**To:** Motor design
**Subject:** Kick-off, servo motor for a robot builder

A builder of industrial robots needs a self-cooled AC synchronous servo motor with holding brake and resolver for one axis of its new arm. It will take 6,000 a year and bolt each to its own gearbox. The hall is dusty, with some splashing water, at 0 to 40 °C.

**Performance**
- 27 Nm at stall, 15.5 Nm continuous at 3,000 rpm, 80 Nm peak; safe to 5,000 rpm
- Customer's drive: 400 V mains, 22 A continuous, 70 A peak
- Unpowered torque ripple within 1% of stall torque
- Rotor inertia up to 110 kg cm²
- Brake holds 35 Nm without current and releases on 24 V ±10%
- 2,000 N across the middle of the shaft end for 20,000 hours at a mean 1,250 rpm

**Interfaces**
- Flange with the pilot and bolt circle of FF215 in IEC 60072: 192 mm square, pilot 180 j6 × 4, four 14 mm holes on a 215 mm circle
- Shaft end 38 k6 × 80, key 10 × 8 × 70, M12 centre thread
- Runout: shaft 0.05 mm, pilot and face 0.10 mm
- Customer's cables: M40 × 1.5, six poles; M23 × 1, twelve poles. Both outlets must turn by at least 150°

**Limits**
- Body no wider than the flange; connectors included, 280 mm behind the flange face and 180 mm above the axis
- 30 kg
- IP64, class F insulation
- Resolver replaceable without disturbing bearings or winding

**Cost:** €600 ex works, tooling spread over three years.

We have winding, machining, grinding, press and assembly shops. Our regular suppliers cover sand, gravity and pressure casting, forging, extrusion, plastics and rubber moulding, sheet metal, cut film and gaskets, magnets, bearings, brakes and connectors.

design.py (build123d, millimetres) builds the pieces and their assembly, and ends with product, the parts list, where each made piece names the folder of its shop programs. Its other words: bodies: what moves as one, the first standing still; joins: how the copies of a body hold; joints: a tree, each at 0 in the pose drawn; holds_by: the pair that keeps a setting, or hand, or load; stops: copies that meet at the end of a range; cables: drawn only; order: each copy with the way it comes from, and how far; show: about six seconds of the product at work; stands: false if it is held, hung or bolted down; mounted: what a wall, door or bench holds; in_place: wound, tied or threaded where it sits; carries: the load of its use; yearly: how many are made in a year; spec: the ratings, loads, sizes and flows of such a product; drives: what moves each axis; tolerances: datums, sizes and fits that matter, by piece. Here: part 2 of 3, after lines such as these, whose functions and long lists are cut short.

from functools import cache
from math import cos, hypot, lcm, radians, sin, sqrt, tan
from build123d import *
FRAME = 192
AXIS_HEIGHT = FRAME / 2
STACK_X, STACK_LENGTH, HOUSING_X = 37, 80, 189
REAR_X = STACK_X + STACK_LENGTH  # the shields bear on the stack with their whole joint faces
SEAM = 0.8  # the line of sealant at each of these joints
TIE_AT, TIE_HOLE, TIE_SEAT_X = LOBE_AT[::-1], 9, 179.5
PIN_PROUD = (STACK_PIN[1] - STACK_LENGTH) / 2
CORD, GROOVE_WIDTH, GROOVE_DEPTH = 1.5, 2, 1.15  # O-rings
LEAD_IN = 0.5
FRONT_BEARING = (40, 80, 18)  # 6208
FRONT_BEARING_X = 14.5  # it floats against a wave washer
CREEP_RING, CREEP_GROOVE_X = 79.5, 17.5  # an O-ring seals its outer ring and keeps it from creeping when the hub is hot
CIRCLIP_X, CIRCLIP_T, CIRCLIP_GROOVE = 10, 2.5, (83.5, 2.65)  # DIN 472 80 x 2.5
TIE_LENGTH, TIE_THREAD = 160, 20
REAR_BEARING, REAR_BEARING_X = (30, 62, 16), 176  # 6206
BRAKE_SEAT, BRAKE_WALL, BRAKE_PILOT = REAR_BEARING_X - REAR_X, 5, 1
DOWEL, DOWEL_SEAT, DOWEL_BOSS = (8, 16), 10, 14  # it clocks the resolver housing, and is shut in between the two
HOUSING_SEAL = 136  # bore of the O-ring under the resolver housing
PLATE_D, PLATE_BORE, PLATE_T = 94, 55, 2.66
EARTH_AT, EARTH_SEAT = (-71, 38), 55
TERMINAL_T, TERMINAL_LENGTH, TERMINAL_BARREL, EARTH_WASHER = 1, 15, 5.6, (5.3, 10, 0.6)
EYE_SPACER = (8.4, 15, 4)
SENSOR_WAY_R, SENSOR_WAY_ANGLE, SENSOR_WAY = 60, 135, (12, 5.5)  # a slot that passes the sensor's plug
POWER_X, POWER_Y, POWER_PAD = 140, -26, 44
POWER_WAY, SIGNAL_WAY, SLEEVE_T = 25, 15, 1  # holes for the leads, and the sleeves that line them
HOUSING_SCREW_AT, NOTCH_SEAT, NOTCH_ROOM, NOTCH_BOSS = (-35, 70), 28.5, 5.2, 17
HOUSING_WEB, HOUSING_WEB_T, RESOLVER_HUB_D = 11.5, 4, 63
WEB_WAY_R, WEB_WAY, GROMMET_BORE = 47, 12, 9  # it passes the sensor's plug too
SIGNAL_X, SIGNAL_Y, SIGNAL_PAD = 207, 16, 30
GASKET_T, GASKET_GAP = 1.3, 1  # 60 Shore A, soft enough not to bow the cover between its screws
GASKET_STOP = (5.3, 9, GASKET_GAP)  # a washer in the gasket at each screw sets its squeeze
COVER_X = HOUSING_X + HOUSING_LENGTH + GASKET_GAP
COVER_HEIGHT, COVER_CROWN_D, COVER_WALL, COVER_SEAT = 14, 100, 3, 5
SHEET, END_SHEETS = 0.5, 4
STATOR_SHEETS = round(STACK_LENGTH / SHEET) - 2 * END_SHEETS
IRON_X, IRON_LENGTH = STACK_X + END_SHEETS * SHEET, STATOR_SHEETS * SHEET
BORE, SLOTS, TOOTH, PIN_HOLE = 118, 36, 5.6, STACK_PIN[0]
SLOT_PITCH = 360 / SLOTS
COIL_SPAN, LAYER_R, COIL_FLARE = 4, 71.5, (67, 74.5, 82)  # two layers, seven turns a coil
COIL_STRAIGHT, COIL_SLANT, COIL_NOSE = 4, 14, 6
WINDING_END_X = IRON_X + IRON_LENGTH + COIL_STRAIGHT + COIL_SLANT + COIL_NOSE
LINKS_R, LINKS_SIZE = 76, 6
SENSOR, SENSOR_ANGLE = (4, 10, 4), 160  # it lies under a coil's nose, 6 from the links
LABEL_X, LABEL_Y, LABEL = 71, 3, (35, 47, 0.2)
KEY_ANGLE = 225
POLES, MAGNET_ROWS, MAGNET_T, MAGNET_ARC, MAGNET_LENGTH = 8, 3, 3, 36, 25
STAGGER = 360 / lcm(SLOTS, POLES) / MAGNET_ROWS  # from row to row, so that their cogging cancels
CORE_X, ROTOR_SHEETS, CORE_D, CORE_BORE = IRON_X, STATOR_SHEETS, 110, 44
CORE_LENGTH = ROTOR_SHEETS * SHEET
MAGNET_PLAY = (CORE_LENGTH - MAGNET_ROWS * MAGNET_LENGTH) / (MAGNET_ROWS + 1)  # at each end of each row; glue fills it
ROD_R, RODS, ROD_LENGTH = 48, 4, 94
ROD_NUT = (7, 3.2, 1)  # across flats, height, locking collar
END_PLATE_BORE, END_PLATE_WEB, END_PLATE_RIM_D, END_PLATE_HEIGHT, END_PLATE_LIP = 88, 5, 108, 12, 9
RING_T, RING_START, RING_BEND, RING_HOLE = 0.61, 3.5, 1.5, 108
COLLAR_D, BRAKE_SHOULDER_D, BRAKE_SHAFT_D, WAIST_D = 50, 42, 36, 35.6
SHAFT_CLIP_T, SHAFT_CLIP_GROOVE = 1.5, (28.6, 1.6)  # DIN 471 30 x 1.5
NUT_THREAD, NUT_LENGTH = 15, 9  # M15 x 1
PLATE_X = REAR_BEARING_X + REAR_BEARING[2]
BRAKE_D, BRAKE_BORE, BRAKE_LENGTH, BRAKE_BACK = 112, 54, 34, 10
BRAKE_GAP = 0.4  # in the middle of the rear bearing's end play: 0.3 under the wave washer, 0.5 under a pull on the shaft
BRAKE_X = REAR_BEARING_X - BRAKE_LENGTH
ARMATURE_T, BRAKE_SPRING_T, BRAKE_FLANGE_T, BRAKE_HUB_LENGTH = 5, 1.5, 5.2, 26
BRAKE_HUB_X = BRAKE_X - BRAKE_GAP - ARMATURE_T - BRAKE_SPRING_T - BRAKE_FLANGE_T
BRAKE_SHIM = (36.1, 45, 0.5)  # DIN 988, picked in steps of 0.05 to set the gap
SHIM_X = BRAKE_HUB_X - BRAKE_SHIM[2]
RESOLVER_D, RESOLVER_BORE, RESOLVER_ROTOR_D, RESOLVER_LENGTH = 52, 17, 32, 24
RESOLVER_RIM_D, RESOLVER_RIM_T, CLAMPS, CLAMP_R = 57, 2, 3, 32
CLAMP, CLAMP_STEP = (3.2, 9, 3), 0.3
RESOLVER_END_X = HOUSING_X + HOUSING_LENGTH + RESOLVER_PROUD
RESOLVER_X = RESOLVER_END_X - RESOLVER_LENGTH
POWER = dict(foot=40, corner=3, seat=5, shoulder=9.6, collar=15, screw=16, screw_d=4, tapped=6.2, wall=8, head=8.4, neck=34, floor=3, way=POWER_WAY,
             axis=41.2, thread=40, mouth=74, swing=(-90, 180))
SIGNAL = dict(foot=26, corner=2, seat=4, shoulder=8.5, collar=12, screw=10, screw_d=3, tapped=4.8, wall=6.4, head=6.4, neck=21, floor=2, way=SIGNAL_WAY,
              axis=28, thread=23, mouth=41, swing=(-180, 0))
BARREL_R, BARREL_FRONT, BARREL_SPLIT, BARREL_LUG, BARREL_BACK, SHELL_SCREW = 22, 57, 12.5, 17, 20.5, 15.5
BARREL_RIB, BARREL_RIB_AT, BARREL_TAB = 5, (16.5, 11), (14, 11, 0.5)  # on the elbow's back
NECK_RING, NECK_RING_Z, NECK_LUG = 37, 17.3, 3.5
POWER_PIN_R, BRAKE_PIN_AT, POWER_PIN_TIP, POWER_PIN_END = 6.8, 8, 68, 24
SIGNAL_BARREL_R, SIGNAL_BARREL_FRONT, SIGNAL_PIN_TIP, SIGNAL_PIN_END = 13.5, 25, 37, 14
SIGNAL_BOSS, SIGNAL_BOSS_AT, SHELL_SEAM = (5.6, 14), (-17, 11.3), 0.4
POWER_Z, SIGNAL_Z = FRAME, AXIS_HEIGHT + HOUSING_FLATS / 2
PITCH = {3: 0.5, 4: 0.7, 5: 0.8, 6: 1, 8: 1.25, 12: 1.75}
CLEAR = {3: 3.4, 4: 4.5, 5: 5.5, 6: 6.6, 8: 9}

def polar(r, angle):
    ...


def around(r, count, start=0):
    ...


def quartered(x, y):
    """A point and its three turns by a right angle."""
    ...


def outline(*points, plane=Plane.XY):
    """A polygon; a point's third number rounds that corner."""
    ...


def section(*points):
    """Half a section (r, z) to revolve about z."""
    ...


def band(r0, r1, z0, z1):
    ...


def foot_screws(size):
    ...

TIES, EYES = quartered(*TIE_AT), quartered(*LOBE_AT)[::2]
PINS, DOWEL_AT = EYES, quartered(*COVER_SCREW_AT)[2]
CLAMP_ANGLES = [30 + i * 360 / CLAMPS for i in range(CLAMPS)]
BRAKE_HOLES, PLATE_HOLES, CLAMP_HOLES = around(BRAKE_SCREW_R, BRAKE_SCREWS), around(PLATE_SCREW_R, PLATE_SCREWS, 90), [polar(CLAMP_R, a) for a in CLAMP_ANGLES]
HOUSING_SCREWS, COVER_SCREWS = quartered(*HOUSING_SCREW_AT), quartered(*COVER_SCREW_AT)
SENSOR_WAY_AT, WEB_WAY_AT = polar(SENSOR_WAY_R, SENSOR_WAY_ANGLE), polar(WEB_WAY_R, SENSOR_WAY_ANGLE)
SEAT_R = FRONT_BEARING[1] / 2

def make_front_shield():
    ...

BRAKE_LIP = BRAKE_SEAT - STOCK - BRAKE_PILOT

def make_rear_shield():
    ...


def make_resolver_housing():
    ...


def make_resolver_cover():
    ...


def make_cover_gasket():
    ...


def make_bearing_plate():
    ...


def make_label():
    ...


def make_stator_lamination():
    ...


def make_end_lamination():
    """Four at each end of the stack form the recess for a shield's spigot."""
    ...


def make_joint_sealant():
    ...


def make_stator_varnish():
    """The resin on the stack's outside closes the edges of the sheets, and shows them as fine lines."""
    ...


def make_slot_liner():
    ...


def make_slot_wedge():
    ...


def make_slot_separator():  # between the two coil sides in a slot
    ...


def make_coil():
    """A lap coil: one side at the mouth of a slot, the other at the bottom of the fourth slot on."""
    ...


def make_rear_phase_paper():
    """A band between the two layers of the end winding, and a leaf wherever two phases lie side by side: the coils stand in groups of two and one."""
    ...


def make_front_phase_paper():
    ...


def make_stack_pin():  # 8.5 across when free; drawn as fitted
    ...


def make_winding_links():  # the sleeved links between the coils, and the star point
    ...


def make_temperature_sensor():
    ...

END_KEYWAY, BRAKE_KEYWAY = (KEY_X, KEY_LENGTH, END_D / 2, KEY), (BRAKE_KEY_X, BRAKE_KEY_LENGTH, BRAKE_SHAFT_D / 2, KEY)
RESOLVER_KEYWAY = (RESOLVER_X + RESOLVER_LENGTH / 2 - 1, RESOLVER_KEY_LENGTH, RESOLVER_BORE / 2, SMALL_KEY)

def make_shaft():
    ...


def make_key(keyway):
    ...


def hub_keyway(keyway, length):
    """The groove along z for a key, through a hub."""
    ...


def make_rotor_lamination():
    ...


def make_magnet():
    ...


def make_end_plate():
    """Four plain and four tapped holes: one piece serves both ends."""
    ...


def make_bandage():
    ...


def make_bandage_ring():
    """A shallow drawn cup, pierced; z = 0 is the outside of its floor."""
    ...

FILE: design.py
# ---------------------------------------------------------------- bearings, brake and resolver (bought)

def race_radii(size):
    """Where the inner ring's shoulder ends and the outer ring's begins."""
    return size[0] / 2 + 0.158 * (size[1] - size[0]), size[1] / 2 - 0.13 * (size[1] - size[0])


def raceway(r, width):
    return [(r, 0.25 * width), (r - 4, 0.5 * width, 0.3 * width), (r, 0.75 * width)]


def make_inner_ring(size):
    r, width, shoulder = size[0] / 2, size[2], race_radii(size)[0]
    with BuildPart() as ring:
        revolve(section((r, 0, 1), (shoulder, 0), *raceway(shoulder, width), (shoulder, width), (r, width, 1)), Axis.Z)
    return ring.part


def make_outer_ring(size):
    r, width, (inner, outer) = size[1] / 2, size[2], race_radii(size)
    with BuildPart() as ring:
        revolve(section((outer, 0), (r, 0, 1), (r, width, 1), (outer, width), (outer, width - 1.5), (inner + 0.02, width - 1.5), *raceway(inner + 0.02, width)[::-1],
                        (inner + 0.02, 1.5), (outer, 1.5)), Axis.Z)
    return ring.part


def make_bearing_seal(size, lip):
    """Its lip ends so far from the inner ring: at 0 it is a contact seal."""
    inner, outer = race_radii(size)
    with BuildPart() as seal:
        revolve(band(inner + lip, outer, 0, 1.2), Axis.Z)
    return seal.part


def make_bore_circlip():
    r = CIRCLIP_GROOVE[0] / 2
    with BuildPart() as clip:
        with BuildSketch():
            Circle(r)
            with Locations((1, 0)):
                Circle(r - 6, mode=Mode.SUBTRACT)
            with Locations(polar(r - 4.5, 16), polar(r - 4.5, -16)):
                Circle(4.2)
                Circle(1.25, mode=Mode.SUBTRACT)
            Polygon((0, 0), polar(2 * r, -11), polar(2 * r, 11), align=None, mode=Mode.SUBTRACT)
        extrude(amount=CIRCLIP_T)
    return clip.part


def make_shaft_circlip():
    r = SHAFT_CLIP_GROOVE[0] / 2
    with BuildPart() as clip:
        with BuildSketch():
            with Locations((-0.7, 0)):
                Circle(r + 2.8)
            with Locations(polar(r + 2.7, 13), polar(r + 2.7, -13)):
                Circle(2.5)
                Circle(1, mode=Mode.SUBTRACT)
            Circle(r, mode=Mode.SUBTRACT)
            Polygon((0, 0), polar(2 * r, -5), polar(2 * r, 5), align=None, mode=Mode.SUBTRACT)
        extrude(amount=SHAFT_CLIP_T)
    return clip.part


WAVE_X, WAVES, WAVE_T, WAVE_WIDTH, WAVE_SINK = CIRCLIP_X + CIRCLIP_T, 4, 0.8, 5, 0.15


def make_wave_washer():  # 3.9 high when free and 160 N/mm, so 260 to 340 N over the stack's tolerance; drawn as fitted, a little into the faces that it presses
    rise, steps, r = FRONT_BEARING_X - WAVE_X + 2 * WAVE_SINK - WAVE_T, 12 * WAVES, SEAT_R - 0.5
    height = lambda i: rise * min(max(0.5 - 0.58 * cos(radians(WAVES * 360 * i / steps)), 0), 1) - WAVE_SINK
    cuts = [Rot(0, 0, 360 * i / steps) * band(r - WAVE_WIDTH, r, height(i), height(i) + WAVE_T) for i in range(steps + 1)]
    with BuildPart() as washer:
        loft(cuts[:steps // 2 + 1], ruled=True)
        loft(cuts[steps // 2:], ruled=True)
    return washer.part


BRAKE_POLE, BRAKE_LEAD, BRAKE_LEAD_ANGLE = 5, 12, 70
BRAKE_CORE, BRAKE_SHOE_R, BRAKE_SHOE_T, BRAKE_POLE_BACK = 8, 46, 7, 3  # the iron round the coil
BRAKE_LAND, BRAKE_RELIEF = 4, 1  # each pole meets the armature on a narrow land
BRAKE_MAGNET_R, BRAKE_MAGNET_T = 41, 1  # thin enough for the coil to cancel it
BRAKE_YOKE = BRAKE_LENGTH - BRAKE_BACK
BRAKE_MAGNET_Z = BRAKE_YOKE - BRAKE_MAGNET_T
BRAKE_COIL_END = BRAKE_MAGNET_Z - BRAKE_POLE_BACK
RIVETS, RIVET_R, RIVET_HEAD = 3, 41, 7  # on each side of the brake's spring


def make_brake_body():
    """Inner pole and back flange, z from the pole faces."""
    bore, core, r = BRAKE_BORE / 2, BRAKE_BORE / 2 + BRAKE_CORE, BRAKE_D / 2
    with BuildPart() as body:
        revolve(section((bore, 0), (BRAKE_SHOE_R, 0), (BRAKE_SHOE_R, BRAKE_SHOE_T), (core, BRAKE_SHOE_T), (core, BRAKE_YOKE), (r, BRAKE_YOKE), (r, BRAKE_LENGTH - LEAD_IN),
                        (r - LEAD_IN, BRAKE_LENGTH), (bore, BRAKE_LENGTH)), Axis.Z)
        revolve(band(0, BRAKE_SHOE_R - BRAKE_LAND, 0, BRAKE_RELIEF), Axis.Z, mode=Mode.SUBTRACT)
        with Locations(*[(x, y, BRAKE_LENGTH) for x, y in BRAKE_HOLES]):
            Hole(3, BRAKE_BACK)
    return body.part


def make_brake_pole():
    r = BRAKE_D / 2
    with BuildPart() as pole:
        revolve(section((r - BRAKE_POLE, 0), (r, 0), (r, BRAKE_MAGNET_Z), (BRAKE_MAGNET_R, BRAKE_MAGNET_Z), (BRAKE_MAGNET_R, BRAKE_COIL_END), (r - BRAKE_POLE, BRAKE_COIL_END)), Axis.Z)
        revolve(band(0, r - BRAKE_LAND, 0, BRAKE_RELIEF), Axis.Z, mode=Mode.SUBTRACT)
        with Locations(Plane((*polar(r, BRAKE_LEAD_ANGLE), BRAKE_LEAD), z_dir=(*polar(1, BRAKE_LEAD_ANGLE), 0))):
            Hole(2.5, BRAKE_POLE + 1)
    return pole.part


def make_brake_magnet():
    with BuildPart() as magnet:
        revolve(band(BRAKE_MAGNET_R, BRAKE_D / 2 - 0.5, BRAKE_MAGNET_Z, BRAKE_YOKE), Axis.Z)
    return magnet.part


def make_brake_coil():  # 800 turns of 0.45 wire, whose field opposes the magnet's
    with BuildPart() as coil:
        revolve(band(BRAKE_BORE / 2 + BRAKE_CORE, BRAKE_D / 2 - BRAKE_POLE, BRAKE_SHOE_T, BRAKE_COIL_END), Axis.Z)
    return coil.part


def make_brake_hub():
    bore, c = BRAKE_SHAFT_D / 2, LEAD_IN
    with BuildPart() as hub:
        revolve(section((bore, c), (bore + c, 0), (48, 0), (48, BRAKE_FLANGE_T), (25, BRAKE_FLANGE_T, 1), (25, BRAKE_HUB_LENGTH), (bore, BRAKE_HUB_LENGTH)), Axis.Z)
        add(hub_keyway(BRAKE_KEYWAY, BRAKE_HUB_LENGTH), mode=Mode.SUBTRACT)
        with PolarLocations(RIVET_R, RIVETS):  # room for the rivets that hold the armature to the spring
            Hole(RIVET_HEAD / 2 + 1)
    return hub.part


def make_brake_spring():
    """The flat spring with its six rivet heads."""
    with BuildPart() as spring:
        revolve(band(35, 47, 0, BRAKE_SPRING_T), Axis.Z)
        with PolarLocations(RIVET_R, RIVETS):
            Cylinder(RIVET_HEAD / 2, 2, align=(Align.CENTER, Align.CENTER, Align.MAX))
        with Locations((0, 0, BRAKE_SPRING_T)), PolarLocations(RIVET_R, RIVETS, 180 / RIVETS):
            Cylinder(RIVET_HEAD / 2, 2, align=(Align.CENTER, Align.CENTER, Align.MIN))
    return spring.part


def make_brake_armature():
    with BuildPart() as armature:
        revolve(band(30, BRAKE_D / 2, 0, ARMATURE_T), Axis.Z)
        with PolarLocations(RIVET_R, RIVETS, 180 / RIVETS):
            Hole(RIVET_HEAD / 2 + 1)
    return armature.part


def make_resolver_stator():
    bore, r, rim = RESOLVER_ROTOR_D / 2 + 0.3, RESOLVER_D / 2, RESOLVER_LENGTH - RESOLVER_RIM_T
    with BuildPart() as stator:
        revolve(section((bore, 0), (r - LEAD_IN, 0), (r, LEAD_IN), (r, rim), (RESOLVER_RIM_D / 2, rim), (RESOLVER_RIM_D / 2, RESOLVER_LENGTH), (bore, RESOLVER_LENGTH)), Axis.Z)
        revolve(band(bore, r - 2, 9, 21), Axis.Z, mode=Mode.SUBTRACT)
    return stator.part


def make_resolver_winding():
    """The sine and cosine windings on their core."""
    with BuildPart() as winding:
        revolve(band(RESOLVER_ROTOR_D / 2 + 0.3, RESOLVER_D / 2 - 2, 9, 21), Axis.Z)
    return winding.part


def make_resolver_rotor():
    bore, r = RESOLVER_BORE / 2, RESOLVER_ROTOR_D / 2
    with BuildPart() as rotor:
        revolve(section((bore, LEAD_IN), (bore + LEAD_IN, 0), (r, 0), (r, RESOLVER_LENGTH), (bore, RESOLVER_LENGTH)), Axis.Z)
        revolve(band(r - 3, r, 7, 10), Axis.Z, mode=Mode.SUBTRACT)  # between the ring transformer and the core
        add(hub_keyway(RESOLVER_KEYWAY, RESOLVER_LENGTH), mode=Mode.SUBTRACT)
    return rotor.part


# ---------------------------------------------------------------- connectors (bought)

def lock_height(size):
    return size["collar"] - 3.2


def seal_height(size):
    return size["floor"] + 2.2


def foot_seal_bore(size):
    return size["way"] + 3


def make_connector_base(size):
    half, neck, way = size["foot"] / 2, size["neck"] / 2, size["way"] / 2 - SLEEVE_T
    with BuildPart() as base:
        with BuildSketch():
            RectangleRounded(size["foot"], size["foot"], size["corner"])
        extrude(amount=size["collar"])
        flare = half + size["shoulder"] - size["seat"]
        revolve(section((way, 0), (2 * half, 0), (2 * half, size["seat"]), (flare, size["seat"], 2), (half - 0.1, size["shoulder"]), (half - 0.1, size["collar"], 0.6),
                        (neck + LEAD_IN, size["collar"]), (neck, size["collar"] - LEAD_IN), (neck, size["floor"]), (way, size["floor"])), Axis.Z, mode=Mode.INTERSECT)
        with Locations(*[(x, y, size["seat"]) for x, y in foot_screws(size)]):
            Cylinder(size["head"] / 2, size["collar"], align=(Align.CENTER, Align.CENTER, Align.MIN), mode=Mode.SUBTRACT)
            Hole(CLEAR[size["screw_d"]] / 2)
        revolve(band(foot_seal_bore(size) / 2, foot_seal_bore(size) / 2 + GROOVE_WIDTH, 0, GROOVE_DEPTH), Axis.Z, mode=Mode.SUBTRACT)
        with Locations(Plane((half, 0, lock_height(size)), z_dir=(1, 0, 0))):  # for the screw that keeps the elbow in
            Hole(1.5, 5)
    return base.part


def swivel_neck(size, top):
    """The elbow's neck, with its O-ring groove and the slot whose ends stop the swing."""
    r, lock, (back, on) = size["neck"] / 2 - 0.03, lock_height(size), size["swing"]
    with BuildPart() as neck:
        revolve(section((0, size["floor"]), (r - LEAD_IN, size["floor"]), (r, size["floor"] + LEAD_IN), (r, top), (0, top)), Axis.Z)
        revolve(band(r - GROOVE_DEPTH, r, seal_height(size) - 1, seal_height(size) + 1), Axis.Z, mode=Mode.SUBTRACT)
        revolve(Rot(0, 0, -on) * band(r - 1.6, r + 1, lock - 1.55, lock + 1.55), Axis.Z, on - back, mode=Mode.SUBTRACT)
        for angle in (-on, -back):
            with Locations(Plane((*polar(r - 1.6, angle), lock), z_dir=(*polar(1, angle), 0))):
                Cylinder(1.52, 3, align=(Align.CENTER, Align.CENTER, Align.MIN), mode=Mode.SUBTRACT)
    return neck.part


def barrel_plane(size, x):
    """Across a connector's barrel, x in front of the swivel; its z points out of the mouth."""
    return Plane((-x, 0, size["axis"]), x_dir=(0, -1, 0), z_dir=(-1, 0, 0))


def barrel_outline(x, lugs):
    with BuildSketch(barrel_plane(POWER, x)) as barrel:
        Circle(BARREL_R)
        Rectangle(2 * BARREL_R, 21.5, mode=Mode.INTERSECT)
        with Locations((0, 8), (0, -8)):
            Rectangle(2 * BARREL_R, 0.7, mode=Mode.SUBTRACT)
        Circle(BARREL_R - 0.6)
        add(outline((8, BARREL_R, 2), (14.5, 18.3), (14.5, -18.3), (8, -BARREL_R, 2), (-8, -BARREL_R, 2), (-14.5, -18.3), (-14.5, 18.3), (-8, BARREL_R, 2)))
        if lugs:
            RectangleRounded(2 * SHELL_SCREW + 8, 2 * SHELL_SCREW + 8, 3)
    return barrel.sketch


SHELL_SCREWS = quartered(SHELL_SCREW, SHELL_SCREW)


def make_power_elbow():
    axis, way, (width, height, proud) = POWER["axis"], POWER["way"] / 2, BARREL_TAB
    under = axis - BARREL_R - 0.1
    with BuildSketch() as plan:
        Circle(BARREL_BACK)
        add(outline((-BARREL_SPLIT, -24), (4, -24), (12, -19), (12, 19), (4, 24), (-BARREL_SPLIT, 24)))
    with BuildPart() as ring:  # round the neck, with its lug
        revolve(band(0, NECK_RING / 2, NECK_RING_Z, under + 5), Axis.Z)
        with Locations((-BARREL_SPLIT, 0, under)):
            Box(20, 40, 10, align=(Align.MAX, Align.CENTER, Align.MIN), mode=Mode.SUBTRACT)
        with Locations((0, -NECK_RING / 2 + 0.2, NECK_RING_Z)):
            Box(NECK_LUG, NECK_LUG, NECK_RING_Z - POWER["collar"] - 0.2, align=(Align.CENTER, Align.MIN, Align.MAX))
    with BuildPart() as elbow:
        extrude(barrel_outline(BARREL_SPLIT, True), amount=-BARREL_SPLIT - BARREL_BACK - 1)
        extrude(plan.sketch, amount=2 * axis, mode=Mode.INTERSECT)
        # the ribs and the tab on its back
        with Locations(*[(BARREL_RIB_AT[0], side * BARREL_RIB_AT[1], axis) for side in (1, -1)]):
            Cylinder(BARREL_RIB / 2, 2 * SHELL_SCREW + 7)
        with BuildSketch(Plane.XY.offset(axis + BARREL_R - 2)):
            Circle(BARREL_BACK + proud)
            Rectangle(2 * BARREL_R, width, align=(Align.MIN, Align.CENTER), mode=Mode.INTERSECT)
        extrude(amount=-height)
        add(ring.part)
        add(swivel_neck(POWER, NECK_RING_Z + 1))
        with Locations(barrel_plane(POWER, BARREL_SPLIT)):
            Hole(16, BARREL_SPLIT + way)
            with Locations(*SHELL_SCREWS):
                Hole(2, BARREL_SPLIT + BARREL_BACK)
        Cylinder(way - 1, axis - 8, align=(Align.CENTER, Align.CENTER, Align.MIN), mode=Mode.SUBTRACT)
    return elbow.part


def threaded_nose(size, start, pitch, turns, plain, bore):
    """Half section of a connector's nose along z: O-ring groove, thread and plain mouth."""
    r, end = size["thread"] / 2, size["mouth"]
    first, root = end - plain - turns * pitch, size["thread"] / 2 - 0.6 * pitch
    crests = [p for i in range(turns) for p in ((r, first + (i + 0.42) * pitch), (r, first + (i + 0.58) * pitch), (root, first + (i + 1) * pitch))]
    return section((bore, start), (r - 1, start), (r - 1, start + 2.5), (r, start + 2.5), (r, first - 0.5), (root, first), *crests, (root + 0.1, first + turns * pitch + 0.3),
                   (root + 0.1, end - 0.4), (root - 0.3, end), (bore, end))


POWER_MOUTH_R, POWER_INSERT_BACK, SIGNAL_MOUTH_R, SIGNAL_INSERT_BACK = 18, 36, 9.5, 17


def make_power_sleeve():
    with BuildPart() as nose:
        revolve(threaded_nose(POWER, BARREL_FRONT, 1.5, 6, 4, POWER_MOUTH_R), Axis.Z)
    with BuildPart() as sleeve:
        extrude(barrel_outline(BARREL_SPLIT, False), amount=BARREL_FRONT - BARREL_SPLIT)
        with Locations(barrel_plane(POWER, BARREL_LUG)), Locations(*SHELL_SCREWS):  # flutes for the heads and the key
            Cylinder(4.3, 17, align=(Align.CENTER, Align.CENTER, Align.MIN), mode=Mode.SUBTRACT)
            with Locations((0, 0, 17)):
                Cylinder(3.2, BARREL_FRONT, align=(Align.CENTER, Align.CENTER, Align.MIN), mode=Mode.SUBTRACT)
        extrude(barrel_outline(BARREL_SPLIT, True), amount=BARREL_LUG - BARREL_SPLIT)
        add(barrel_plane(POWER, 0).location * nose.part)
        with Locations(barrel_plane(POWER, BARREL_FRONT)):
            Hole(POWER_MOUTH_R, BARREL_FRONT - POWER_INSERT_BACK)
            Hole(16)
            with Locations(*SHELL_SCREWS):
                Hole(2.15)
        with BuildSketch(barrel_plane(POWER, BARREL_FRONT - 7)):  # the ring mark near the front
            Circle(BARREL_R)
            Circle(BARREL_R - 0.4, mode=Mode.SUBTRACT)
            Rectangle(3 * BARREL_R, 21, mode=Mode.INTERSECT)
        extrude(amount=0.5, mode=Mode.SUBTRACT)
    return sleeve.part


POWER_PINS, BRAKE_PINS = around(POWER_PIN_R, 4), [(BRAKE_PIN_AT, BRAKE_PIN_AT), (-BRAKE_PIN_AT, BRAKE_PIN_AT)]
SIGNAL_PINS = around(6, 9, 90) + around(2.3, 3, 90)
RESOLVER_PINS, SENSOR_PINS = [SIGNAL_PINS[i] for i in (2, 7, 3, 6, 4, 5)], [SIGNAL_PINS[i] for i in (1, 8)]


def make_insert(r, back, floor, rim, pins):
    """A connector's insulator along z, with a shroud round its pins."""
    with BuildPart() as insert:
        revolve(section((0, back), (r, back), (r, rim), (r - 1, rim), (r - 1.6, rim - 1), (r - 1.6, floor), (0, floor)), Axis.Z)
        for d, places in pins:
            with Locations(*places):
                Hole(d / 2, rim)
    return insert.part


def make_pin(d, back, tip):
    with BuildPart() as pin:
        revolve(section((0, back), (d / 2, back), (d / 2, tip, 0.45 * d), (0, tip)), Axis.Z)
    return pin.part


def signal_shell(inset=0):
    """The signal elbow's twelve-sided barrel on its round stem."""
    axis, r = SIGNAL["axis"], SIGNAL_BARREL_R - inset
    with BuildSketch() as plan:
        Circle(r)
        Rectangle(SIGNAL_BARREL_FRONT, 2 * r, align=(Align.MAX, Align.CENTER))
    with BuildPart() as shell:
        with BuildSketch(barrel_plane(SIGNAL, SIGNAL_BARREL_FRONT)):
            RegularPolygon(r - 0.5, 12, major_radius=False, rotation=15)
        extrude(amount=-SIGNAL_BARREL_FRONT - r)
        extrude(plan.sketch, amount=2 * axis, mode=Mode.INTERSECT)
        with Locations((0, 0, SIGNAL["collar"] + 0.2)):
            Cylinder(r - 1.5, axis - SIGNAL["collar"], align=(Align.CENTER, Align.CENTER, Align.MIN))
    return shell.part


def make_signal_elbow():
    axis, r, way, (boss, length) = SIGNAL["axis"], SIGNAL_BARREL_R, SIGNAL["way"] / 2, SIGNAL_BOSS
    bosses = [(SIGNAL_BOSS_AT[0], side * SIGNAL_BOSS_AT[1], axis - 1) for side in (1, -1)]
    split = [(-SIGNAL_BARREL_FRONT, axis - 2), (-9, axis - 2), (3, axis - 11), (r, SIGNAL["collar"] + 1)]
    with BuildPart() as nose:
        revolve(threaded_nose(SIGNAL, SIGNAL_BARREL_FRONT, 1, 7, 5, SIGNAL_MOUTH_R), Axis.Z)
    with BuildPart() as marks:  # the seam between its halves, and the hollows round their bosses
        extrude(section(*split, *[(x, z + SHELL_SEAM) for x, z in split[::-1]]), amount=r + 1, both=True)
        with BuildSketch(Plane.XZ), Locations((SIGNAL_BOSS_AT[0], axis + 3)):
            SlotOverall(length, boss + 3, rotation=90)
        extrude(amount=r + 1, both=True)
        add(signal_shell(SHELL_SEAM), mode=Mode.SUBTRACT)
    with BuildPart() as peg:
        Cylinder(boss / 2, length)
        fillet(peg.edges().filter_by(GeomType.CIRCLE), 2)
    with BuildPart() as elbow:
        add(signal_shell())
        add(marks.part, mode=Mode.SUBTRACT)
        add(swivel_neck(SIGNAL, SIGNAL["collar"] + 1))
        with Locations(*bosses):
            add(peg.part)
        with Locations(*[(4, side * (r - 3), SIGNAL["collar"] + 0.2) for side in (1, -1)]):  # a rib down each side of the stem
            Cylinder(1.5, 8, align=(Align.CENTER, Align.CENTER, Align.MIN))
        add(barrel_plane(SIGNAL, 0).location * nose.part)
        with Locations(barrel_plane(SIGNAL, SIGNAL_BARREL_FRONT)):
            Hole(SIGNAL_MOUTH_R, SIGNAL_BARREL_FRONT - SIGNAL_INSERT_BACK)
            Hole(way + 1, SIGNAL_BARREL_FRONT + way)
        Cylinder(way, axis, align=(Align.CENTER, Align.CENTER, Align.MIN), mode=Mode.SUBTRACT)
    return elbow.part


PLUG, RESOLVER_PLUG, PHASE_PLUG, PHASE_PITCH = (7, 18, 4), (11, 18, 4), (21, 36, 7), 6.5  # across the poles, along the leads, high
LATCH = 0.8


def make_plug(size):
    with BuildPart() as plug:
        Box(*size, align=(Align.CENTER, Align.CENTER, Align.MIN))
        with Locations((0, 2, size[2])):
            Box(3, size[1] / 2, LATCH, align=(Align.CENTER, Align.CENTER, Align.MIN))
    return plug.part


def make_ring_terminal():
    with BuildPart() as terminal:
        with BuildSketch():
            Circle(5)
            Rectangle(TERMINAL_LENGTH, 4, align=(Align.MIN, Align.CENTER))
            Circle(2.65, mode=Mode.SUBTRACT)
        extrude(amount=TERMINAL_T)
        with Locations(Plane((TERMINAL_LENGTH - 6, 0, TERMINAL_BARREL / 2 + 0.1), z_dir=(1, 0, 0))):
            Cylinder(TERMINAL_BARREL / 2, 6, align=(Align.CENTER, Align.CENTER, Align.MIN))
    return terminal.part


# ---------------------------------------------------------------- standard parts

HEADS = {3: (5.5, 2.5), 4: (7, 3), 5: (8.5, 4), 6: (10, 5), 8: (13, 6)}  # ISO 4762: head, key


def hex_socket(top, key, depth):
    with BuildPart() as socket:
        with BuildSketch(Plane.XY.offset(top)):
            RegularPolygon(key / 2, 6, major_radius=False)
        extrude(amount=-depth)
    return socket.part


def make_cap_screw(d, length):
    head, key = HEADS[d]
    tip = 0.1 * d
    with BuildPart() as screw:
        revolve(section((0, -length), (d / 2 - tip, -length), (d / 2, tip - length), (d / 2, 0), (head / 2, 0), (head / 2, d, 0.12 * d), (0, d)), Axis.Z)
        add(hex_socket(d, key, 0.55 * d), mode=Mode.SUBTRACT)
    return screw.part


def make_rod():
    with BuildPart() as rod:
        Cylinder(2, ROD_LENGTH, align=(Align.CENTER, Align.CENTER, Align.MAX))
        chamfer(rod.edges().filter_by(GeomType.CIRCLE), 0.4)
    return rod.part


def make_dowel():
    with BuildPart() as dowel:
        Cylinder(DOWEL[0] / 2, DOWEL[1], align=(Align.CENTER, Align.CENTER, Align.MIN))
        chamfer(dowel.edges().filter_by(GeomType.CIRCLE), LEAD_IN)
    return dowel.part


def make_set_screw():
    with BuildPart() as screw:
        revolve(band(0, 1.5, -4, 0), Axis.Z)
        add(hex_socket(0, 1.5, 1.5), mode=Mode.SUBTRACT)
    return screw.part


def make_washer(bore, d, t):
    with BuildPart() as washer:
        revolve(band(bore / 2, d / 2, 0, t), Axis.Z)
    return washer.part


def make_lock_nut(d, flats, height, collar):
    r = flats / 2
    with BuildPart() as nut:
        with BuildSketch():
            RegularPolygon(r, 6, major_radius=False)
        extrude(amount=height)
        revolve(section((d / 2, 0), (r, 0), (1.2 * r, 0.12 * r), (1.2 * r, height - 0.12 * r), (r, height), (d / 2, height)), Axis.Z, mode=Mode.INTERSECT)
        revolve(section((d / 2, height), (r - 0.2, height), (r - 0.2, height + collar, 0.5), (d / 2, height + collar)), Axis.Z)
    return nut.part


NUT_HEIGHT, NUT_COLLAR = 8.3, 2.5


def make_shaft_nut():
    """Round, with four slots for a hook spanner; its collar holds the nylon insert."""
    bore, body = NUT_THREAD / 2, NUT_HEIGHT - NUT_COLLAR
    with BuildPart() as nut:
        revolve(section((bore, 0), (11, 0), (12, 0.6), (12, body), (10.2, body), (10.2, NUT_HEIGHT, 1), (bore, NUT_HEIGHT)), Axis.Z)
        with PolarLocations(12, 4):
            Box(3.4, 4, NUT_HEIGHT, align=(Align.CENTER, Align.CENTER, Align.MIN), mode=Mode.SUBTRACT)
    return nut.part


def make_grommet():
    bore, waist, rim, t = GROMMET_BORE / 2, WEB_WAY / 2 - 0.3, WEB_WAY / 2 + 1.5, HOUSING_WEB_T
    with BuildPart() as grommet:
        revolve(section((bore, -1.5, 0.7), (rim, -1.5, 0.7), (rim, 0), (waist, 0), (waist, t), (rim, t), (rim, t + 1.5, 0.7), (bore, t + 1.5, 0.7)), Axis.Z)
    return grommet.part


def make_lead_bush():
    """It goes round the leads after their plug has passed the slot, and catches by its ends; its slit is drawn shut."""
    (length, width), wall = SENSOR_WAY, BRAKE_SEAT + BRAKE_WALL - BRAKE_LIP
    with BuildPart() as bush:
        for size, z, height in ((SENSOR_WAY, 0, wall), ((length + 3, width - 2), wall, 1.5), ((length + 0.8, width - 1), -1.2, 1.2)):
            with BuildSketch(Plane.XY.offset(z)):
                SlotOverall(*size)
            extrude(amount=height)
        with BuildSketch():
            SlotOverall(5, 2)
        extrude(amount=2 * wall, both=True, mode=Mode.SUBTRACT)
    return bush.part


def make_lead_sleeve(size):  # held between the connector's foot and its own bead
    r, wall = size["way"] / 2, size["wall"] + 0.7
    with BuildPart() as sleeve:
        revolve(section((r - SLEEVE_T, 0), (r, 0), (r, -wall), (r + 0.35, -wall - 0.2), (r - 0.3, -wall - 1.5), (r - SLEEVE_T, -wall - 1.5)), Axis.Z)
    return sleeve.part

def make_synchro_clamp():
    """Its toe presses the resolver's rim. Its heel, toward +x, clears the housing, and only limits how far the screw can tip it."""
    bore, d, t = CLAMP
    with BuildPart() as clamp:
        revolve(band(bore / 2, d / 2, -CLAMP_STEP, t), Axis.Z)
        with Locations((bore / 2 + 0.4, 0)):
            Box(d, d, CLAMP_STEP, align=(Align.MAX, Align.CENTER, Align.MAX), mode=Mode.SUBTRACT)
    return clamp.part


def make_o_ring(bore, cord=CORD):
    with BuildPart() as ring:
        Torus((bore + cord) / 2, cord / 2)
    return ring.part


def make_lifting_eye():  # the second one stands diagonally opposite
    with BuildPart() as eye:
        revolve(section((0, -13), (3.2, -13), (4, -12.2), (4, 0), (10, 0), (10, 6, 1.5), (5, 8.3), (0, 8.3)), Axis.Z)
        with Locations(Plane((0, 0, 18), z_dir=(1, 0, 0))):
            Torus(14, 4)
    return eye.part


# ---------------------------------------------------------------- places

def on_axis(x, y=0, z=0, turn=0):
    """A piece's z along the shaft, at station x; y and z from the axis."""
    return Location(Plane((x, y, AXIS_HEIGHT + z), x_dir=(0, 1, 0), z_dir=(1, 0, 0))) * Rot(0, 0, turn)


def facing_front(x, y=0, z=0, turn=0):
    return on_axis(x, y, z, turn) * Rot(180, 0, 0)


def on_rotor(x, turn=0):
    return on_axis(x, turn=KEY_ANGLE + turn)


def in_keyway(keyway):
    x, _, r, (_, _, depth) = keyway
    return on_rotor(x) * Location(Plane((r - depth, 0, 0), x_dir=(0, 0, 1), z_dir=(1, 0, 0)))


def on_foot(foot, size):
    return [foot * Pos(x, y, size["seat"]) for x, y in foot_screws(size)]


def in_barrel(foot, size, x=0):
    return foot * barrel_plane(size, x).location


def lock_place(foot, size):
    return foot * Location(Plane((size["neck"] / 2 + 2.5, 0, lock_height(size)), z_dir=(1, 0, 0)))


POWER_FOOT, SIGNAL_FOOT = Pos(POWER_X, POWER_Y, POWER_Z), Pos(SIGNAL_X, SIGNAL_Y, SIGNAL_Z) * Rot(0, 0, -90)
CORE_END_X, SEAL_SINK, GASKET_SINK = CORE_X + CORE_LENGTH, GROOVE_DEPTH / 2, (GASKET_GAP + GASKET_T) / 2
CIRCLIP_ANGLE = 150  # of its gap, which lies between two of the wave washer's feet
TERMINAL_ANGLE, BRAKE_PLUG_R, SENSOR_PLUG_Y, RESOLVER_PLUG_Y, PHASE_PLUG_R, PHASE_PLUG_ANGLE = 45, 61.5, -44, 45, 73, 15
SENSOR_R, SENSOR_X = COIL_FLARE[0] - SENSOR[0] / 2, WINDING_END_X - COIL_NOSE - 0.5
LINKS_END_X, WEB_X = WINDING_END_X + LINKS_SIZE, HOUSING_X + HOUSING_WEB + HOUSING_WEB_T

if __name__ == "__main__":
    stator_sheet, end_sheet, rotor_sheet = make_stator_lamination(), make_end_lamination(), make_rotor_lamination()
    liner, wedge, separator, coil, magnet = make_slot_liner(), make_slot_wedge(), make_slot_separator(), make_coil(), make_magnet()
    end_plate, bandage_ring, eye, plug, stack_pin = make_end_plate(), make_bandage_ring(), make_lifting_eye(), make_plug(PLUG), make_stack_pin()
    front_seal, rear_seal, sealant = make_bearing_seal(FRONT_BEARING, 0), make_bearing_seal(REAR_BEARING, 0.2), make_joint_sealant()
    screw = {size: make_cap_screw(*size) for size in ((8, TIE_LENGTH), (6, 12), (5, 40), (5, 16), (5, 12), (5, 10), (4, 20), (4, 10), (3, 10), (3, 8))}
    clamp, set_screw, rod, rod_nut = make_synchro_clamp(), make_set_screw(), make_rod(), make_lock_nut(4, *ROD_NUT)
    gasket_stop, eye_spacer = make_washer(*GASKET_STOP), make_washer(*EYE_SPACER)
    power_pin, brake_pin = make_pin(3.6, POWER_PIN_END, POWER_PIN_TIP), make_pin(2, POWER_PIN_END, POWER_PIN_TIP - 1)
    signal_pin = make_pin(1, SIGNAL_PIN_END, SIGNAL_PIN_TIP)
    assembly = Compound(children=[
        on_axis(0) * make_front_shield(),  # Front shield-1
        on_axis(REAR_X) * make_rear_shield(),  # Rear shield-1
        on_axis(HOUSING_X) * make_resolver_housing(),  # Resolver housing-1
        on_axis(COVER_X) * make_resolver_cover(),  # Resolver cover-1
        on_axis(COVER_X - GASKET_SINK) * make_cover_gasket(),  # Cover gasket-1
        *[on_axis(COVER_X - GASKET_GAP, *at) * gasket_stop for at in COVER_SCREWS],  # Gasket stop
        *[on_axis(x + i * SHEET) * end_sheet for x in (STACK_X, IRON_X + IRON_LENGTH) for i in range(END_SHEETS)],  # End lamination
        *[on_axis(IRON_X + i * SHEET) * stator_sheet for i in range(STATOR_SHEETS)],  # Stator lamination
        *[on_axis(IRON_X, turn=i * SLOT_PITCH) * liner for i in range(SLOTS)],  # Slot liner
        *[on_axis(IRON_X, turn=i * SLOT_PITCH) * wedge for i in range(SLOTS)],  # Slot wedge
        *[on_axis(IRON_X, turn=i * SLOT_PITCH) * separator for i in range(SLOTS)],  # Slot separator
        *[on_axis(IRON_X, turn=i * SLOT_PITCH) * coil for i in range(SLOTS)],  # Coil
        on_axis(IRON_X) * make_front_phase_paper(),  # Front phase paper-1
        on_axis(IRON_X) * make_rear_phase_paper(),  # Rear phase paper-1
        on_axis(WINDING_END_X) * make_winding_links(),  # Winding links-1
        on_axis(LINKS_END_X, *polar(PHASE_PLUG_R, PHASE_PLUG_ANGLE), PHASE_PLUG_ANGLE) * make_plug(PHASE_PLUG),  # Phase plug-1
        on_axis(SENSOR_X, *polar(SENSOR_R, SENSOR_ANGLE), SENSOR_ANGLE) * make_temperature_sensor(),  # Temperature sensor-1
        *[on_axis(STACK_X - PIN_PROUD, *at) * stack_pin for at in PINS],  # Stack pin
        on_axis(STACK_X + SEAM) * make_stator_varnish(),  # Stator varnish-1
        Pos(LABEL_X, LABEL_Y, FRAME) * make_label(),  # Label-1
        *[on_axis(TIE_SEAT_X, *at) * screw[8, TIE_LENGTH] for at in TIES],  # Tie screw
        *[on_axis(x) * sealant for x in (STACK_X, REAR_X - SEAM)],  # Joint sealant
        on_axis(HOUSING_X - DOWEL_SEAT, *DOWEL_AT) * make_dowel(),  # Housing dowel-1
        on_axis(HOUSING_X - SEAL_SINK) * make_o_ring(HOUSING_SEAL),  # Housing O-ring-1
        *[on_axis(HOUSING_X + NOTCH_SEAT, *at) * screw[5, 40] for at in HOUSING_SCREWS],  # Housing screw
        *[on_axis(COVER_X + COVER_SEAT, *at) * screw[5, 16] for at in COVER_SCREWS],  # Cover screw
        *[on_axis(HOUSING_X, *at) * eye_spacer for at in EYES],  # Eye spacer
        *[on_axis(HOUSING_X + EYE_SPACER[2], *at) * eye for at in EYES],  # Lifting eye
        on_rotor(0) * make_shaft(),  # Shaft-1
        in_keyway(END_KEYWAY) * make_key(END_KEYWAY),  # Key-1
        *[on_rotor(CORE_X + i * SHEET) * rotor_sheet for i in range(ROTOR_SHEETS)],  # Rotor lamination
        *[on_rotor(CORE_X + MAGNET_PLAY + row * (MAGNET_LENGTH + MAGNET_PLAY), pole * 360 / POLES - MAGNET_ARC / 2 + (row - 1) * STAGGER) * magnet
          for row in range(MAGNET_ROWS) for pole in range(POLES)],  # Magnet
        facing_front(CORE_X, turn=KEY_ANGLE) * end_plate,  # End plate-1
        on_rotor(CORE_END_X, 180 / RODS) * end_plate,  # End plate-2
        *[facing_front(CORE_X - END_PLATE_WEB, *at) * rod for at in around(ROD_R, RODS, KEY_ANGLE)],  # Rotor rod
        *[on_axis(CORE_END_X + END_PLATE_WEB, *at) * rod_nut for at in around(ROD_R, RODS, KEY_ANGLE)],  # Rod nut
        on_rotor(CORE_X) * make_bandage(),  # Bandage-1
        on_rotor(CORE_X - END_PLATE_HEIGHT - RING_T) * bandage_ring,  # Bandage ring-1
        facing_front(CORE_END_X + END_PLATE_HEIGHT + RING_T) * bandage_ring,  # Bandage ring-2
        on_rotor(FRONT_BEARING_X) * make_inner_ring(FRONT_BEARING),  # Front inner ring-1
        on_axis(FRONT_BEARING_X) * make_outer_ring(FRONT_BEARING),  # Front outer ring-1
        *[on_axis(FRONT_BEARING_X + z) * front_seal for z in (0.3, FRONT_BEARING[2] - 1.5)],  # Front bearing seal
        on_axis(CREEP_GROOVE_X + GROOVE_WIDTH / 2) * make_o_ring(CREEP_RING),  # Bearing O-ring-1
        on_axis(CIRCLIP_X, turn=CIRCLIP_ANGLE) * make_bore_circlip(),  # Bore circlip-1
        on_axis(WAVE_X, turn=CIRCLIP_ANGLE + 180 / WAVES) * make_wave_washer(),  # Wave washer-1
        on_rotor(REAR_BEARING_X) * make_inner_ring(REAR_BEARING),  # Rear inner ring-1
        on_axis(REAR_BEARING_X) * make_outer_ring(REAR_BEARING),  # Rear outer ring-1
        *[on_axis(REAR_BEARING_X + z) * rear_seal for z in (0.3, REAR_BEARING[2] - 1.5)],  # Rear bearing seal
        on_rotor(PLATE_X) * make_shaft_circlip(),  # Shaft circlip-1
        on_axis(PLATE_X) * make_bearing_plate(),  # Bearing plate-1
        *[on_axis(PLATE_X + PLATE_T, *at) * screw[5, 10] for at in PLATE_HOLES],  # Plate screw
        on_axis(BRAKE_X) * make_brake_body(),  # Brake body-1
        on_axis(BRAKE_X) * make_brake_pole(),  # Brake outer pole-1
        on_axis(BRAKE_X) * make_brake_magnet(),  # Brake magnet-1
        on_axis(BRAKE_X) * make_brake_coil(),  # Brake coil-1
        on_rotor(SHIM_X) * make_washer(*BRAKE_SHIM),  # Brake shim-1
        on_rotor(BRAKE_HUB_X) * make_brake_hub(),  # Brake hub-1
        on_rotor(BRAKE_HUB_X + BRAKE_FLANGE_T) * make_brake_spring(),  # Brake spring-1
        on_rotor(BRAKE_X - BRAKE_GAP - ARMATURE_T) * make_brake_armature(),  # Brake armature-1
        in_keyway(BRAKE_KEYWAY) * make_key(BRAKE_KEYWAY),  # Brake key-1
        *[on_axis(REAR_BEARING_X + BRAKE_WALL, *at) * screw[6, 12] for at in BRAKE_HOLES],  # Brake screw
        facing_front(REAR_X + BRAKE_LIP, 0, BRAKE_PLUG_R, 90) * plug,  # Brake plug-1
        on_axis(REAR_X + BRAKE_LIP, *SENSOR_WAY_AT, SENSOR_WAY_ANGLE + 90) * make_lead_bush(),  # Lead bush-1
        facing_front(REAR_X + EARTH_SEAT, *EARTH_AT, TERMINAL_ANGLE) * make_ring_terminal(),  # Earth terminal-1
        facing_front(REAR_X + EARTH_SEAT - TERMINAL_T, *EARTH_AT) * make_washer(*EARTH_WASHER),  # Earth lock washer-1
        facing_front(REAR_X + EARTH_SEAT - TERMINAL_T - EARTH_WASHER[2], *EARTH_AT) * screw[5, 12],  # Earth screw-1
        on_axis(RESOLVER_X) * make_resolver_stator(),  # Resolver stator-1
        on_axis(RESOLVER_X) * make_resolver_winding(),  # Resolver winding-1
        on_rotor(RESOLVER_X) * make_resolver_rotor(),  # Resolver rotor-1
        in_keyway(RESOLVER_KEYWAY) * make_key(RESOLVER_KEYWAY),  # Resolver key-1
        on_rotor(RESOLVER_END_X) * make_shaft_nut(),  # Shaft nut-1
        on_axis(HOUSING_X + HOUSING_WEB, *WEB_WAY_AT) * make_grommet(),  # Grommet-1
        *[on_axis(RESOLVER_END_X, *at, angle) * clamp for at, angle in zip(CLAMP_HOLES, CLAMP_ANGLES)],  # Synchro clamp
        *[on_axis(RESOLVER_END_X + CLAMP[2], *at) * screw[3, 10] for at in CLAMP_HOLES],  # Clamp screw
        on_axis(WEB_X, SENSOR_PLUG_Y) * plug,  # Sensor plug-1
        on_axis(WEB_X, RESOLVER_PLUG_Y) * make_plug(RESOLVER_PLUG),  # Resolver plug-1
        POWER_FOOT * make_lead_sleeve(POWER),  # Power lead sleeve-1
        POWER_FOOT * make_connector_base(POWER),  # Power base-1
        POWER_FOOT * Pos(0, 0, SEAL_SINK) * make_o_ring(foot_seal_bore(POWER)),  # Power foot O-ring-1
        *[place * screw[4, 10] for place in on_foot(POWER_FOOT, POWER)],  # Power foot screw
        lock_place(POWER_FOOT, POWER) * set_screw,  # Power swivel stop-1
        POWER_FOOT * make_power_elbow(),  # Power elbow-1
        POWER_FOOT * Pos(0, 0, seal_height(POWER)) * make_o_ring(POWER["neck"] - 2.5),  # Power neck O-ring-1
        POWER_FOOT * make_power_sleeve(),  # Power sleeve-1
        *[in_barrel(POWER_FOOT, POWER, BARREL_LUG) * Pos(*at) * screw[4, 20] for at in SHELL_SCREWS],  # Shell screw
        in_barrel(POWER_FOOT, POWER, BARREL_FRONT + 1.25) * make_o_ring(POWER["thread"] - 2, 2.5),  # Power nose O-ring-1
        in_barrel(POWER_FOOT, POWER) * make_insert(POWER_MOUTH_R, POWER_INSERT_BACK, 50, POWER["mouth"] - 5, [(3.6, POWER_PINS), (2, BRAKE_PINS)]),  # Power insert-1
        *[in_barrel(POWER_FOOT, POWER) * Pos(*at) * power_pin for at in POWER_PINS],  # Power pin
        *[in_barrel(POWER_FOOT, POWER) * Pos(*at) * brake_pin for at in BRAKE_PINS],  # Brake pin
        SIGNAL_FOOT * make_lead_sleeve(SIGNAL),  # Signal lead sleeve-1
        SIGNAL_FOOT * make_connector_base(SIGNAL),  # Signal base-1
        SIGNAL_FOOT * Pos(0, 0, SEAL_SINK) * make_o_ring(foot_seal_bore(SIGNAL)),  # Signal foot O-ring-1
        *[place * screw[3, 8] for place in on_foot(SIGNAL_FOOT, SIGNAL)],  # Signal foot screw
        lock_place(SIGNAL_FOOT, SIGNAL) * set_screw,  # Signal swivel stop-1
        SIGNAL_FOOT * make_signal_elbow(),  # Signal elbow-1
        SIGNAL_FOOT * Pos(0, 0, seal_height(SIGNAL)) * make_o_ring(SIGNAL["neck"] - 2.5),  # Signal neck O-ring-1
        in_barrel(SIGNAL_FOOT, SIGNAL, SIGNAL_BARREL_FRONT + 1.25) * make_o_ring(SIGNAL["thread"] - 2, 2),  # Signal nose O-ring-1
        in_barrel(SIGNAL_FOOT, SIGNAL) * make_insert(SIGNAL_MOUTH_R, SIGNAL_INSERT_BACK, 29, SIGNAL["mouth"] - 2, [(1, SIGNAL_PINS)]),  # Signal insert-1
        *[in_barrel(SIGNAL_FOOT, SIGNAL) * Pos(*at) * signal_pin for at in SIGNAL_PINS],  # Signal pin
    ])


def copies(piece, count=1, first=1):
    return [f"{piece}-{n}" for n in range(first, first + count)]


def made(folder, material, finish, **more):
    return {"folder": folder, "material": material, "finish": finish, **more}


def bought(name, material, finish, grams, **more):
    return {"bought": name, "material": material, "finish": finish, "grams": grams, **more}


def thread(d, start, end, male=False, pitch=None):
    return {"male": male, "d": d, "pitch": pitch or PITCH[d], "from": start, "to": end}


def lock_thread(size):
    return thread(3, [size["foot"] / 2, 0, lock_height(size)], [size["neck"] / 2, 0, lock_height(size)])


def fit(d, z, size, drawn_over=0):
    """A round face on a piece's axis. Size is an ISO class, or the limits from d, over which the face may be drawn."""
    return {"at": [0, -(d + drawn_over) / 2, z], "size": size if isinstance(size, str) else [round(limit - drawn_over, 3) for limit in size]}


def one_by_one(names, way, travel):
    return [{"put": [name], "from": way, "travel": travel} for name in names]


def put(names, way, travel):
    return {"put": names, "from": way, "travel": travel}


def radial(angle):
    return [0, *polar(1, angle)]


def spot(x, r, angle):
    y, z = polar(r, angle)
    return [x, y, AXIS_HEIGHT + z]


def beside(point, way, distance):
    return [p + distance * w for p, w in zip(point, way)]


def lead(d, colour, *points):
    """Each point: place and heading, and before them the body unless it is the frame."""
    return {"d": d, "finish": f"{colour} plastic", "through": [list(p) if len(p) == 3 else ["frame", *p] for p in points]}


def from_power_pin(pin, x, y, bend):
    """Back from a pin, then down into the neck at (x, y) from the swivel's axis."""
    x, y, z = POWER_X + x, POWER_Y + y, POWER_Z + POWER["axis"] + pin[1]
    return [("power head", [POWER_X - POWER_PIN_END, POWER_Y - pin[0], z], REAR), ("power head", [x - bend, POWER_Y - pin[0], z], REAR),
            ("power head", [x, y, z - bend], DOWN)]


def from_signal_pin(pin):
    x, y, z, bend = SIGNAL_X - 0.8 * pin[0], SIGNAL_Y - 0.8 * pin[1], SIGNAL_Z + SIGNAL["axis"] + pin[1], 4.5
    return [("signal head", [SIGNAL_X - pin[0], SIGNAL_Y + SIGNAL_PIN_END, z], NEAR), ("signal head", [x, y + bend, z], NEAR), ("signal head", [x, y, z - bend], DOWN),
            ([x, y, SIGNAL_Z - 5], DOWN)]


def through_power_way(pin, x, y):
    """On from the neck, to lie along the shaft under the shield's top wall."""
    top = POWER_Z - 7
    return [*from_power_pin(pin, x, y, BEND + 1), ([POWER_X + x, POWER_Y + y, top], DOWN), ([POWER_X + x + BEND, POWER_Y + y, top - BEND], REAR)]


def phase_leads(pin, x, y, pole, colour):
    """From the connector to the plug by a loop, which reaches while the rear shield stands 80 off the stack; and from the plug to the winding's links."""
    *way, ((start_x, start_y, z), _) = through_power_way(pin, x, y)
    loop_x, loop_y, r = POWER_X + 7 + BEND, POWER_Y + 8 + BEND, PHASE_PLUG_R + pole * PHASE_PITCH
    run, crest, height = [([at, start_y, z], REAR) for at in sorted({start_x, loop_x})], loop_x + loop_y - start_y, LINKS_END_X + PHASE_PLUG[2] / 2
    onward, landing = radial(PHASE_PLUG_ANGLE - 90), PHASE_PLUG_ANGLE - (62, 46, 78)[pole + 1]
    inlet, outlet = (beside(spot(height, r, PHASE_PLUG_ANGLE), onward, side * PHASE_PLUG[1] / 2) for side in (-1, 1))
    return [lead(PHASE_WIRE, colour, *way, *run, ([crest, loop_y, z], FAR), (spot(crest - 3, PHASE_PLUG_R + 6 + 4 * pole, 68), [-0.3, *radial(-22)[1:]]), (inlet, onward)),
            lead(PHASE_WIRE, colour, (outlet, onward), (spot(height + 1, LINKS_R + pole * 4.5, landing + 16), radial(landing - 74)),
                 (spot(LINKS_END_X, LINKS_R, landing), [-0.6, *radial(landing - 90)[1:]]))]


def earth_lead(pin, x, y):
    station, heading = REAR_X + EARTH_SEAT - TERMINAL_BARREL / 2, radial(TERMINAL_ANGLE + 180)
    along = lambda way: [station, EARTH_AT[0] - way * heading[1], AXIS_HEIGHT + EARTH_AT[1] - way * heading[2]]
    return lead(PHASE_WIRE, "#7fae2a", *through_power_way(pin, x, y), (along(TERMINAL_LENGTH + 20), heading), (along(TERMINAL_LENGTH), heading))


def brake_leads(pin, side, colour):
    """From the connector to the plug, and from the plug into the coil."""
    x, y, z, coil = REAR_X + BRAKE_LIP - PLUG[2] / 2, POWER_Y - 0.6 * pin[0], AXIS_HEIGHT + BRAKE_PLUG_R + 1.5 * side, BRAKE_X + BRAKE_LEAD - side
    inward = radial(BRAKE_LEAD_ANGLE + 180)
    return [lead(BRAKE_WIRE, colour, *from_power_pin(pin, 6.5, y - POWER_Y, 12), ([POWER_X + 6.5, y, POWER_Z - 22], DOWN),
                 ([POWER_X + 18, POWER_Y - 3 * side, z], REAR), ([x, -PLUG[1] / 2, z], FAR)),
            lead(BRAKE_WIRE, colour, ([x, PLUG[1] / 2, z], FAR), (spot(x - 9, 67 + 1.5 * side, BRAKE_LEAD_ANGLE), FRONT),
                 (spot(coil, BRAKE_D / 2 + 2, BRAKE_LEAD_ANGLE), inward), (spot(coil, BRAKE_D / 2 - BRAKE_POLE, BRAKE_LEAD_ANGLE), inward))]


def resolver_leads(pin, place, colour):
    """From the connector to the plug, and from the plug into the resolver's back."""
    x, y, end, angle = WEB_X + RESOLVER_PLUG[2] / 2, RESOLVER_PLUG_Y + 1.5 * place, RESOLVER_PLUG[1] / 2, -30 + 5 * place
    return [lead(SIGNAL_WIRE, colour, *from_signal_pin(pin), (spot(x + 2, 54 + 1.5 * place, 52), radial(-50)), ([x, y, AXIS_HEIGHT + end], DOWN)),
            lead(SIGNAL_WIRE, colour, ([x, y, AXIS_HEIGHT - end], DOWN), (spot(x + 12, 44 + place, angle - place), REAR),
                 (spot(RESOLVER_END_X + 6, 29, angle), radial(angle + 180)), (spot(RESOLVER_END_X, 22, angle), FRONT))]


def sensor_leads(pin, side, colour):
    """From the connector to the plug, and from the plug through the housing's web and the shield to the winding."""
    x, y, end, way = WEB_X + PLUG[2] / 2, SENSOR_PLUG_Y - 1.5 * side, PLUG[1] / 2, SENSOR_WAY_ANGLE + side
    across = radial(SENSOR_ANGLE + 90)
    sensor = beside(spot(SENSOR_X + SENSOR[2] / 2, SENSOR_R + 0.9 * side, SENSOR_ANGLE), across, -SENSOR[1] / 2)
    return [lead(SIGNAL_WIRE, colour, *from_signal_pin(pin), (spot(x + 11, 56 - side, 100), radial(190)), (spot(x + 11, 58 - side, 150), radial(240)),
                 ([x + 2, y - 14 + 2.5 * side, AXIS_HEIGHT - end], DOWN), ([x, SENSOR_PLUG_Y - 7, AXIS_HEIGHT - end - 7 + 1.5 * side], FAR), ([x, y, AXIS_HEIGHT - end], ABOVE)),
            lead(SENSOR_WIRE, colour, ([x, y, AXIS_HEIGHT + end], ABOVE), (spot(WEB_X + 8, WEB_WAY_R + side, way + 10), radial(way - 80)), (spot(WEB_X + 1, WEB_WAY_R + 1 + side, way), FRONT),
                 (spot(WEB_X - HOUSING_WEB_T - 1, WEB_WAY_R + 2 + side, way), [-1, *polar(0.4, way)]), (spot(HOUSING_X - 5, SENSOR_WAY_R, way), FRONT),
                 (spot(REAR_X + BRAKE_LIP - 3, SENSOR_WAY_R, way), FRONT), (spot(LINKS_END_X, SENSOR_R - 2 + side, SENSOR_ANGLE - 14 + side), FRONT), (sensor, across))]


FRONT, REAR, NEAR, FAR, DOWN, ABOVE = [-1, 0, 0], [1, 0, 0], [0, -1, 0], [0, 1, 0], [0, 0, -1], [0, 0, 1]
PHASE_WIRE, BRAKE_WIRE, SIGNAL_WIRE = 3.4, 1.6, 1  # over the PTFE insulation of 4, 0.5 and 0.14 mm2
SENSOR_WIRE = 1.8  # 0.14 mm2 in PTFE and a silicone-glass sleeve, as far as the plug
BEND = 11  # radius in the phase and earth leads
STACK = copies("End lamination", END_SHEETS) + copies("Stator lamination", STATOR_SHEETS) + copies("End lamination", END_SHEETS, END_SHEETS + 1)
CORE, MAGNETS = copies("Rotor lamination", ROTOR_SHEETS), copies("Magnet", POLES * MAGNET_ROWS)
LINERS, WEDGES, SEPARATORS, COILS = (copies(name, SLOTS) for name in ("Slot liner", "Slot wedge", "Slot separator", "Coil"))
PAPERS, STACK_PINS = ["Front phase paper-1", "Rear phase paper-1"], copies("Stack pin", len(PINS))
FRONT_BEARING_UNIT = ["Front inner ring-1", "Front outer ring-1", *copies("Front bearing seal", 2)]
REAR_BEARING_UNIT = ["Rear inner ring-1", "Rear outer ring-1", *copies("Rear bearing seal", 2)]
BRAKE_FIXED, BRAKE_TURNING = ["Brake body-1", "Brake outer pole-1", "Brake magnet-1", "Brake coil-1"], ["Brake hub-1", "Brake spring-1", "Brake armature-1"]
POWER_HEAD = ["Power elbow-1", "Power neck O-ring-1", "Power sleeve-1", "Power nose O-ring-1", "Power insert-1", *copies("Shell screw", 4), *copies("Power pin", 4), *copies("Brake pin", 2)]
SIGNAL_HEAD = ["Signal elbow-1", "Signal neck O-ring-1", "Signal nose O-ring-1", "Signal insert-1", *copies("Signal pin", len(SIGNAL_PINS))]
BEARING_6208, BEARING_6206 = "deep groove ball bearing 6208-2RS C3 with FKM contact seals, 40 x 80 x 18, 5600 rpm", "deep groove ball bearing 6206-2RZ C3, 30 x 62 x 16"
BRAKE, RESOLVER = "permanent magnet holding brake 43 Nm, 24 V 1 A", "brushless resolver size 21, 2 poles, 7 V 10 kHz, ratio 0.5"
M40, M23 = "M40 angled rotatable power receptacle, 6 poles, 630 V 75 A", "M23 angled rotatable signal receptacle, 12 poles, 160 V 7 A"
CASTING, NICKEL, VITON = "aluminium A380", "#e0d8cc nickel", "rubber FKM"
IRON = "electrical steel M400-50A"  # the strip comes coated with insulating bonding varnish
FILM = "PET"  # for a class F laminate of polyester film between aramid papers
PLUG_2 = "in-line plug and socket, 2 poles, keyed, 250 V 5 A, 150 C"
PAPER = "aramid phase paper 0.25 mm, class F: one band and 24 leaves"
K6_30, K6_40, R6_36 = (0.002, 0.015), (0.002, 0.018), (0.034, 0.05)  # ISO 286; k6 is the same at 38 and 40
PILOT_LIMITS = (-0.011, 0.014)  # j6, for which the finishing cut is gauged

product = {
    "name": "AC synchronous servo motor, 27 Nm, with holding brake and resolver",
    "yearly": 6000,
    "pieces": {
        "Front shield": made("front_shield", CASTING, "aluminium"),
        "Rear shield": made("rear_shield", CASTING, "aluminium"),
        "Resolver housing": made("resolver_housing", CASTING, "aluminium"),
        "Resolver cover": made("resolver_cover", CASTING, "aluminium"),
        "Cover gasket": made("cover_gasket", VITON, "black rubber"),
        "Stator lamination": made("stator_lamination", IRON, "steel"),
        "End lamination": made("end_lamination", IRON, "steel"),
        "Rotor lamination": made("rotor_lamination", IRON, "steel"),
        "Slot liner": made("slot_liner", FILM, "white plastic"),
        "Slot wedge": made("slot_wedge", FILM, "#d8c890 plastic"),
        "Slot separator": made("slot_separator", FILM, "#d8c890 plastic"),
        "Label": made("label", "PET", "#d6d264 plastic"),
        "Shaft": made("shaft", "steel C45", "steel", threads=[thread(NUT_THREAD, [0, 0, RESOLVER_END_X - 1], [0, 0, RESOLVER_END_X + NUT_LENGTH], True, 1)]),
        "End plate": made("end_plate", "aluminium 6061-T6", "aluminium", threads=[thread(4, [x, y, 0], [x, y, END_PLATE_WEB]) for x, y in around(ROD_R, RODS)]),
        "Bandage ring": made("bandage_ring", "stainless steel 304", "stainless steel"),
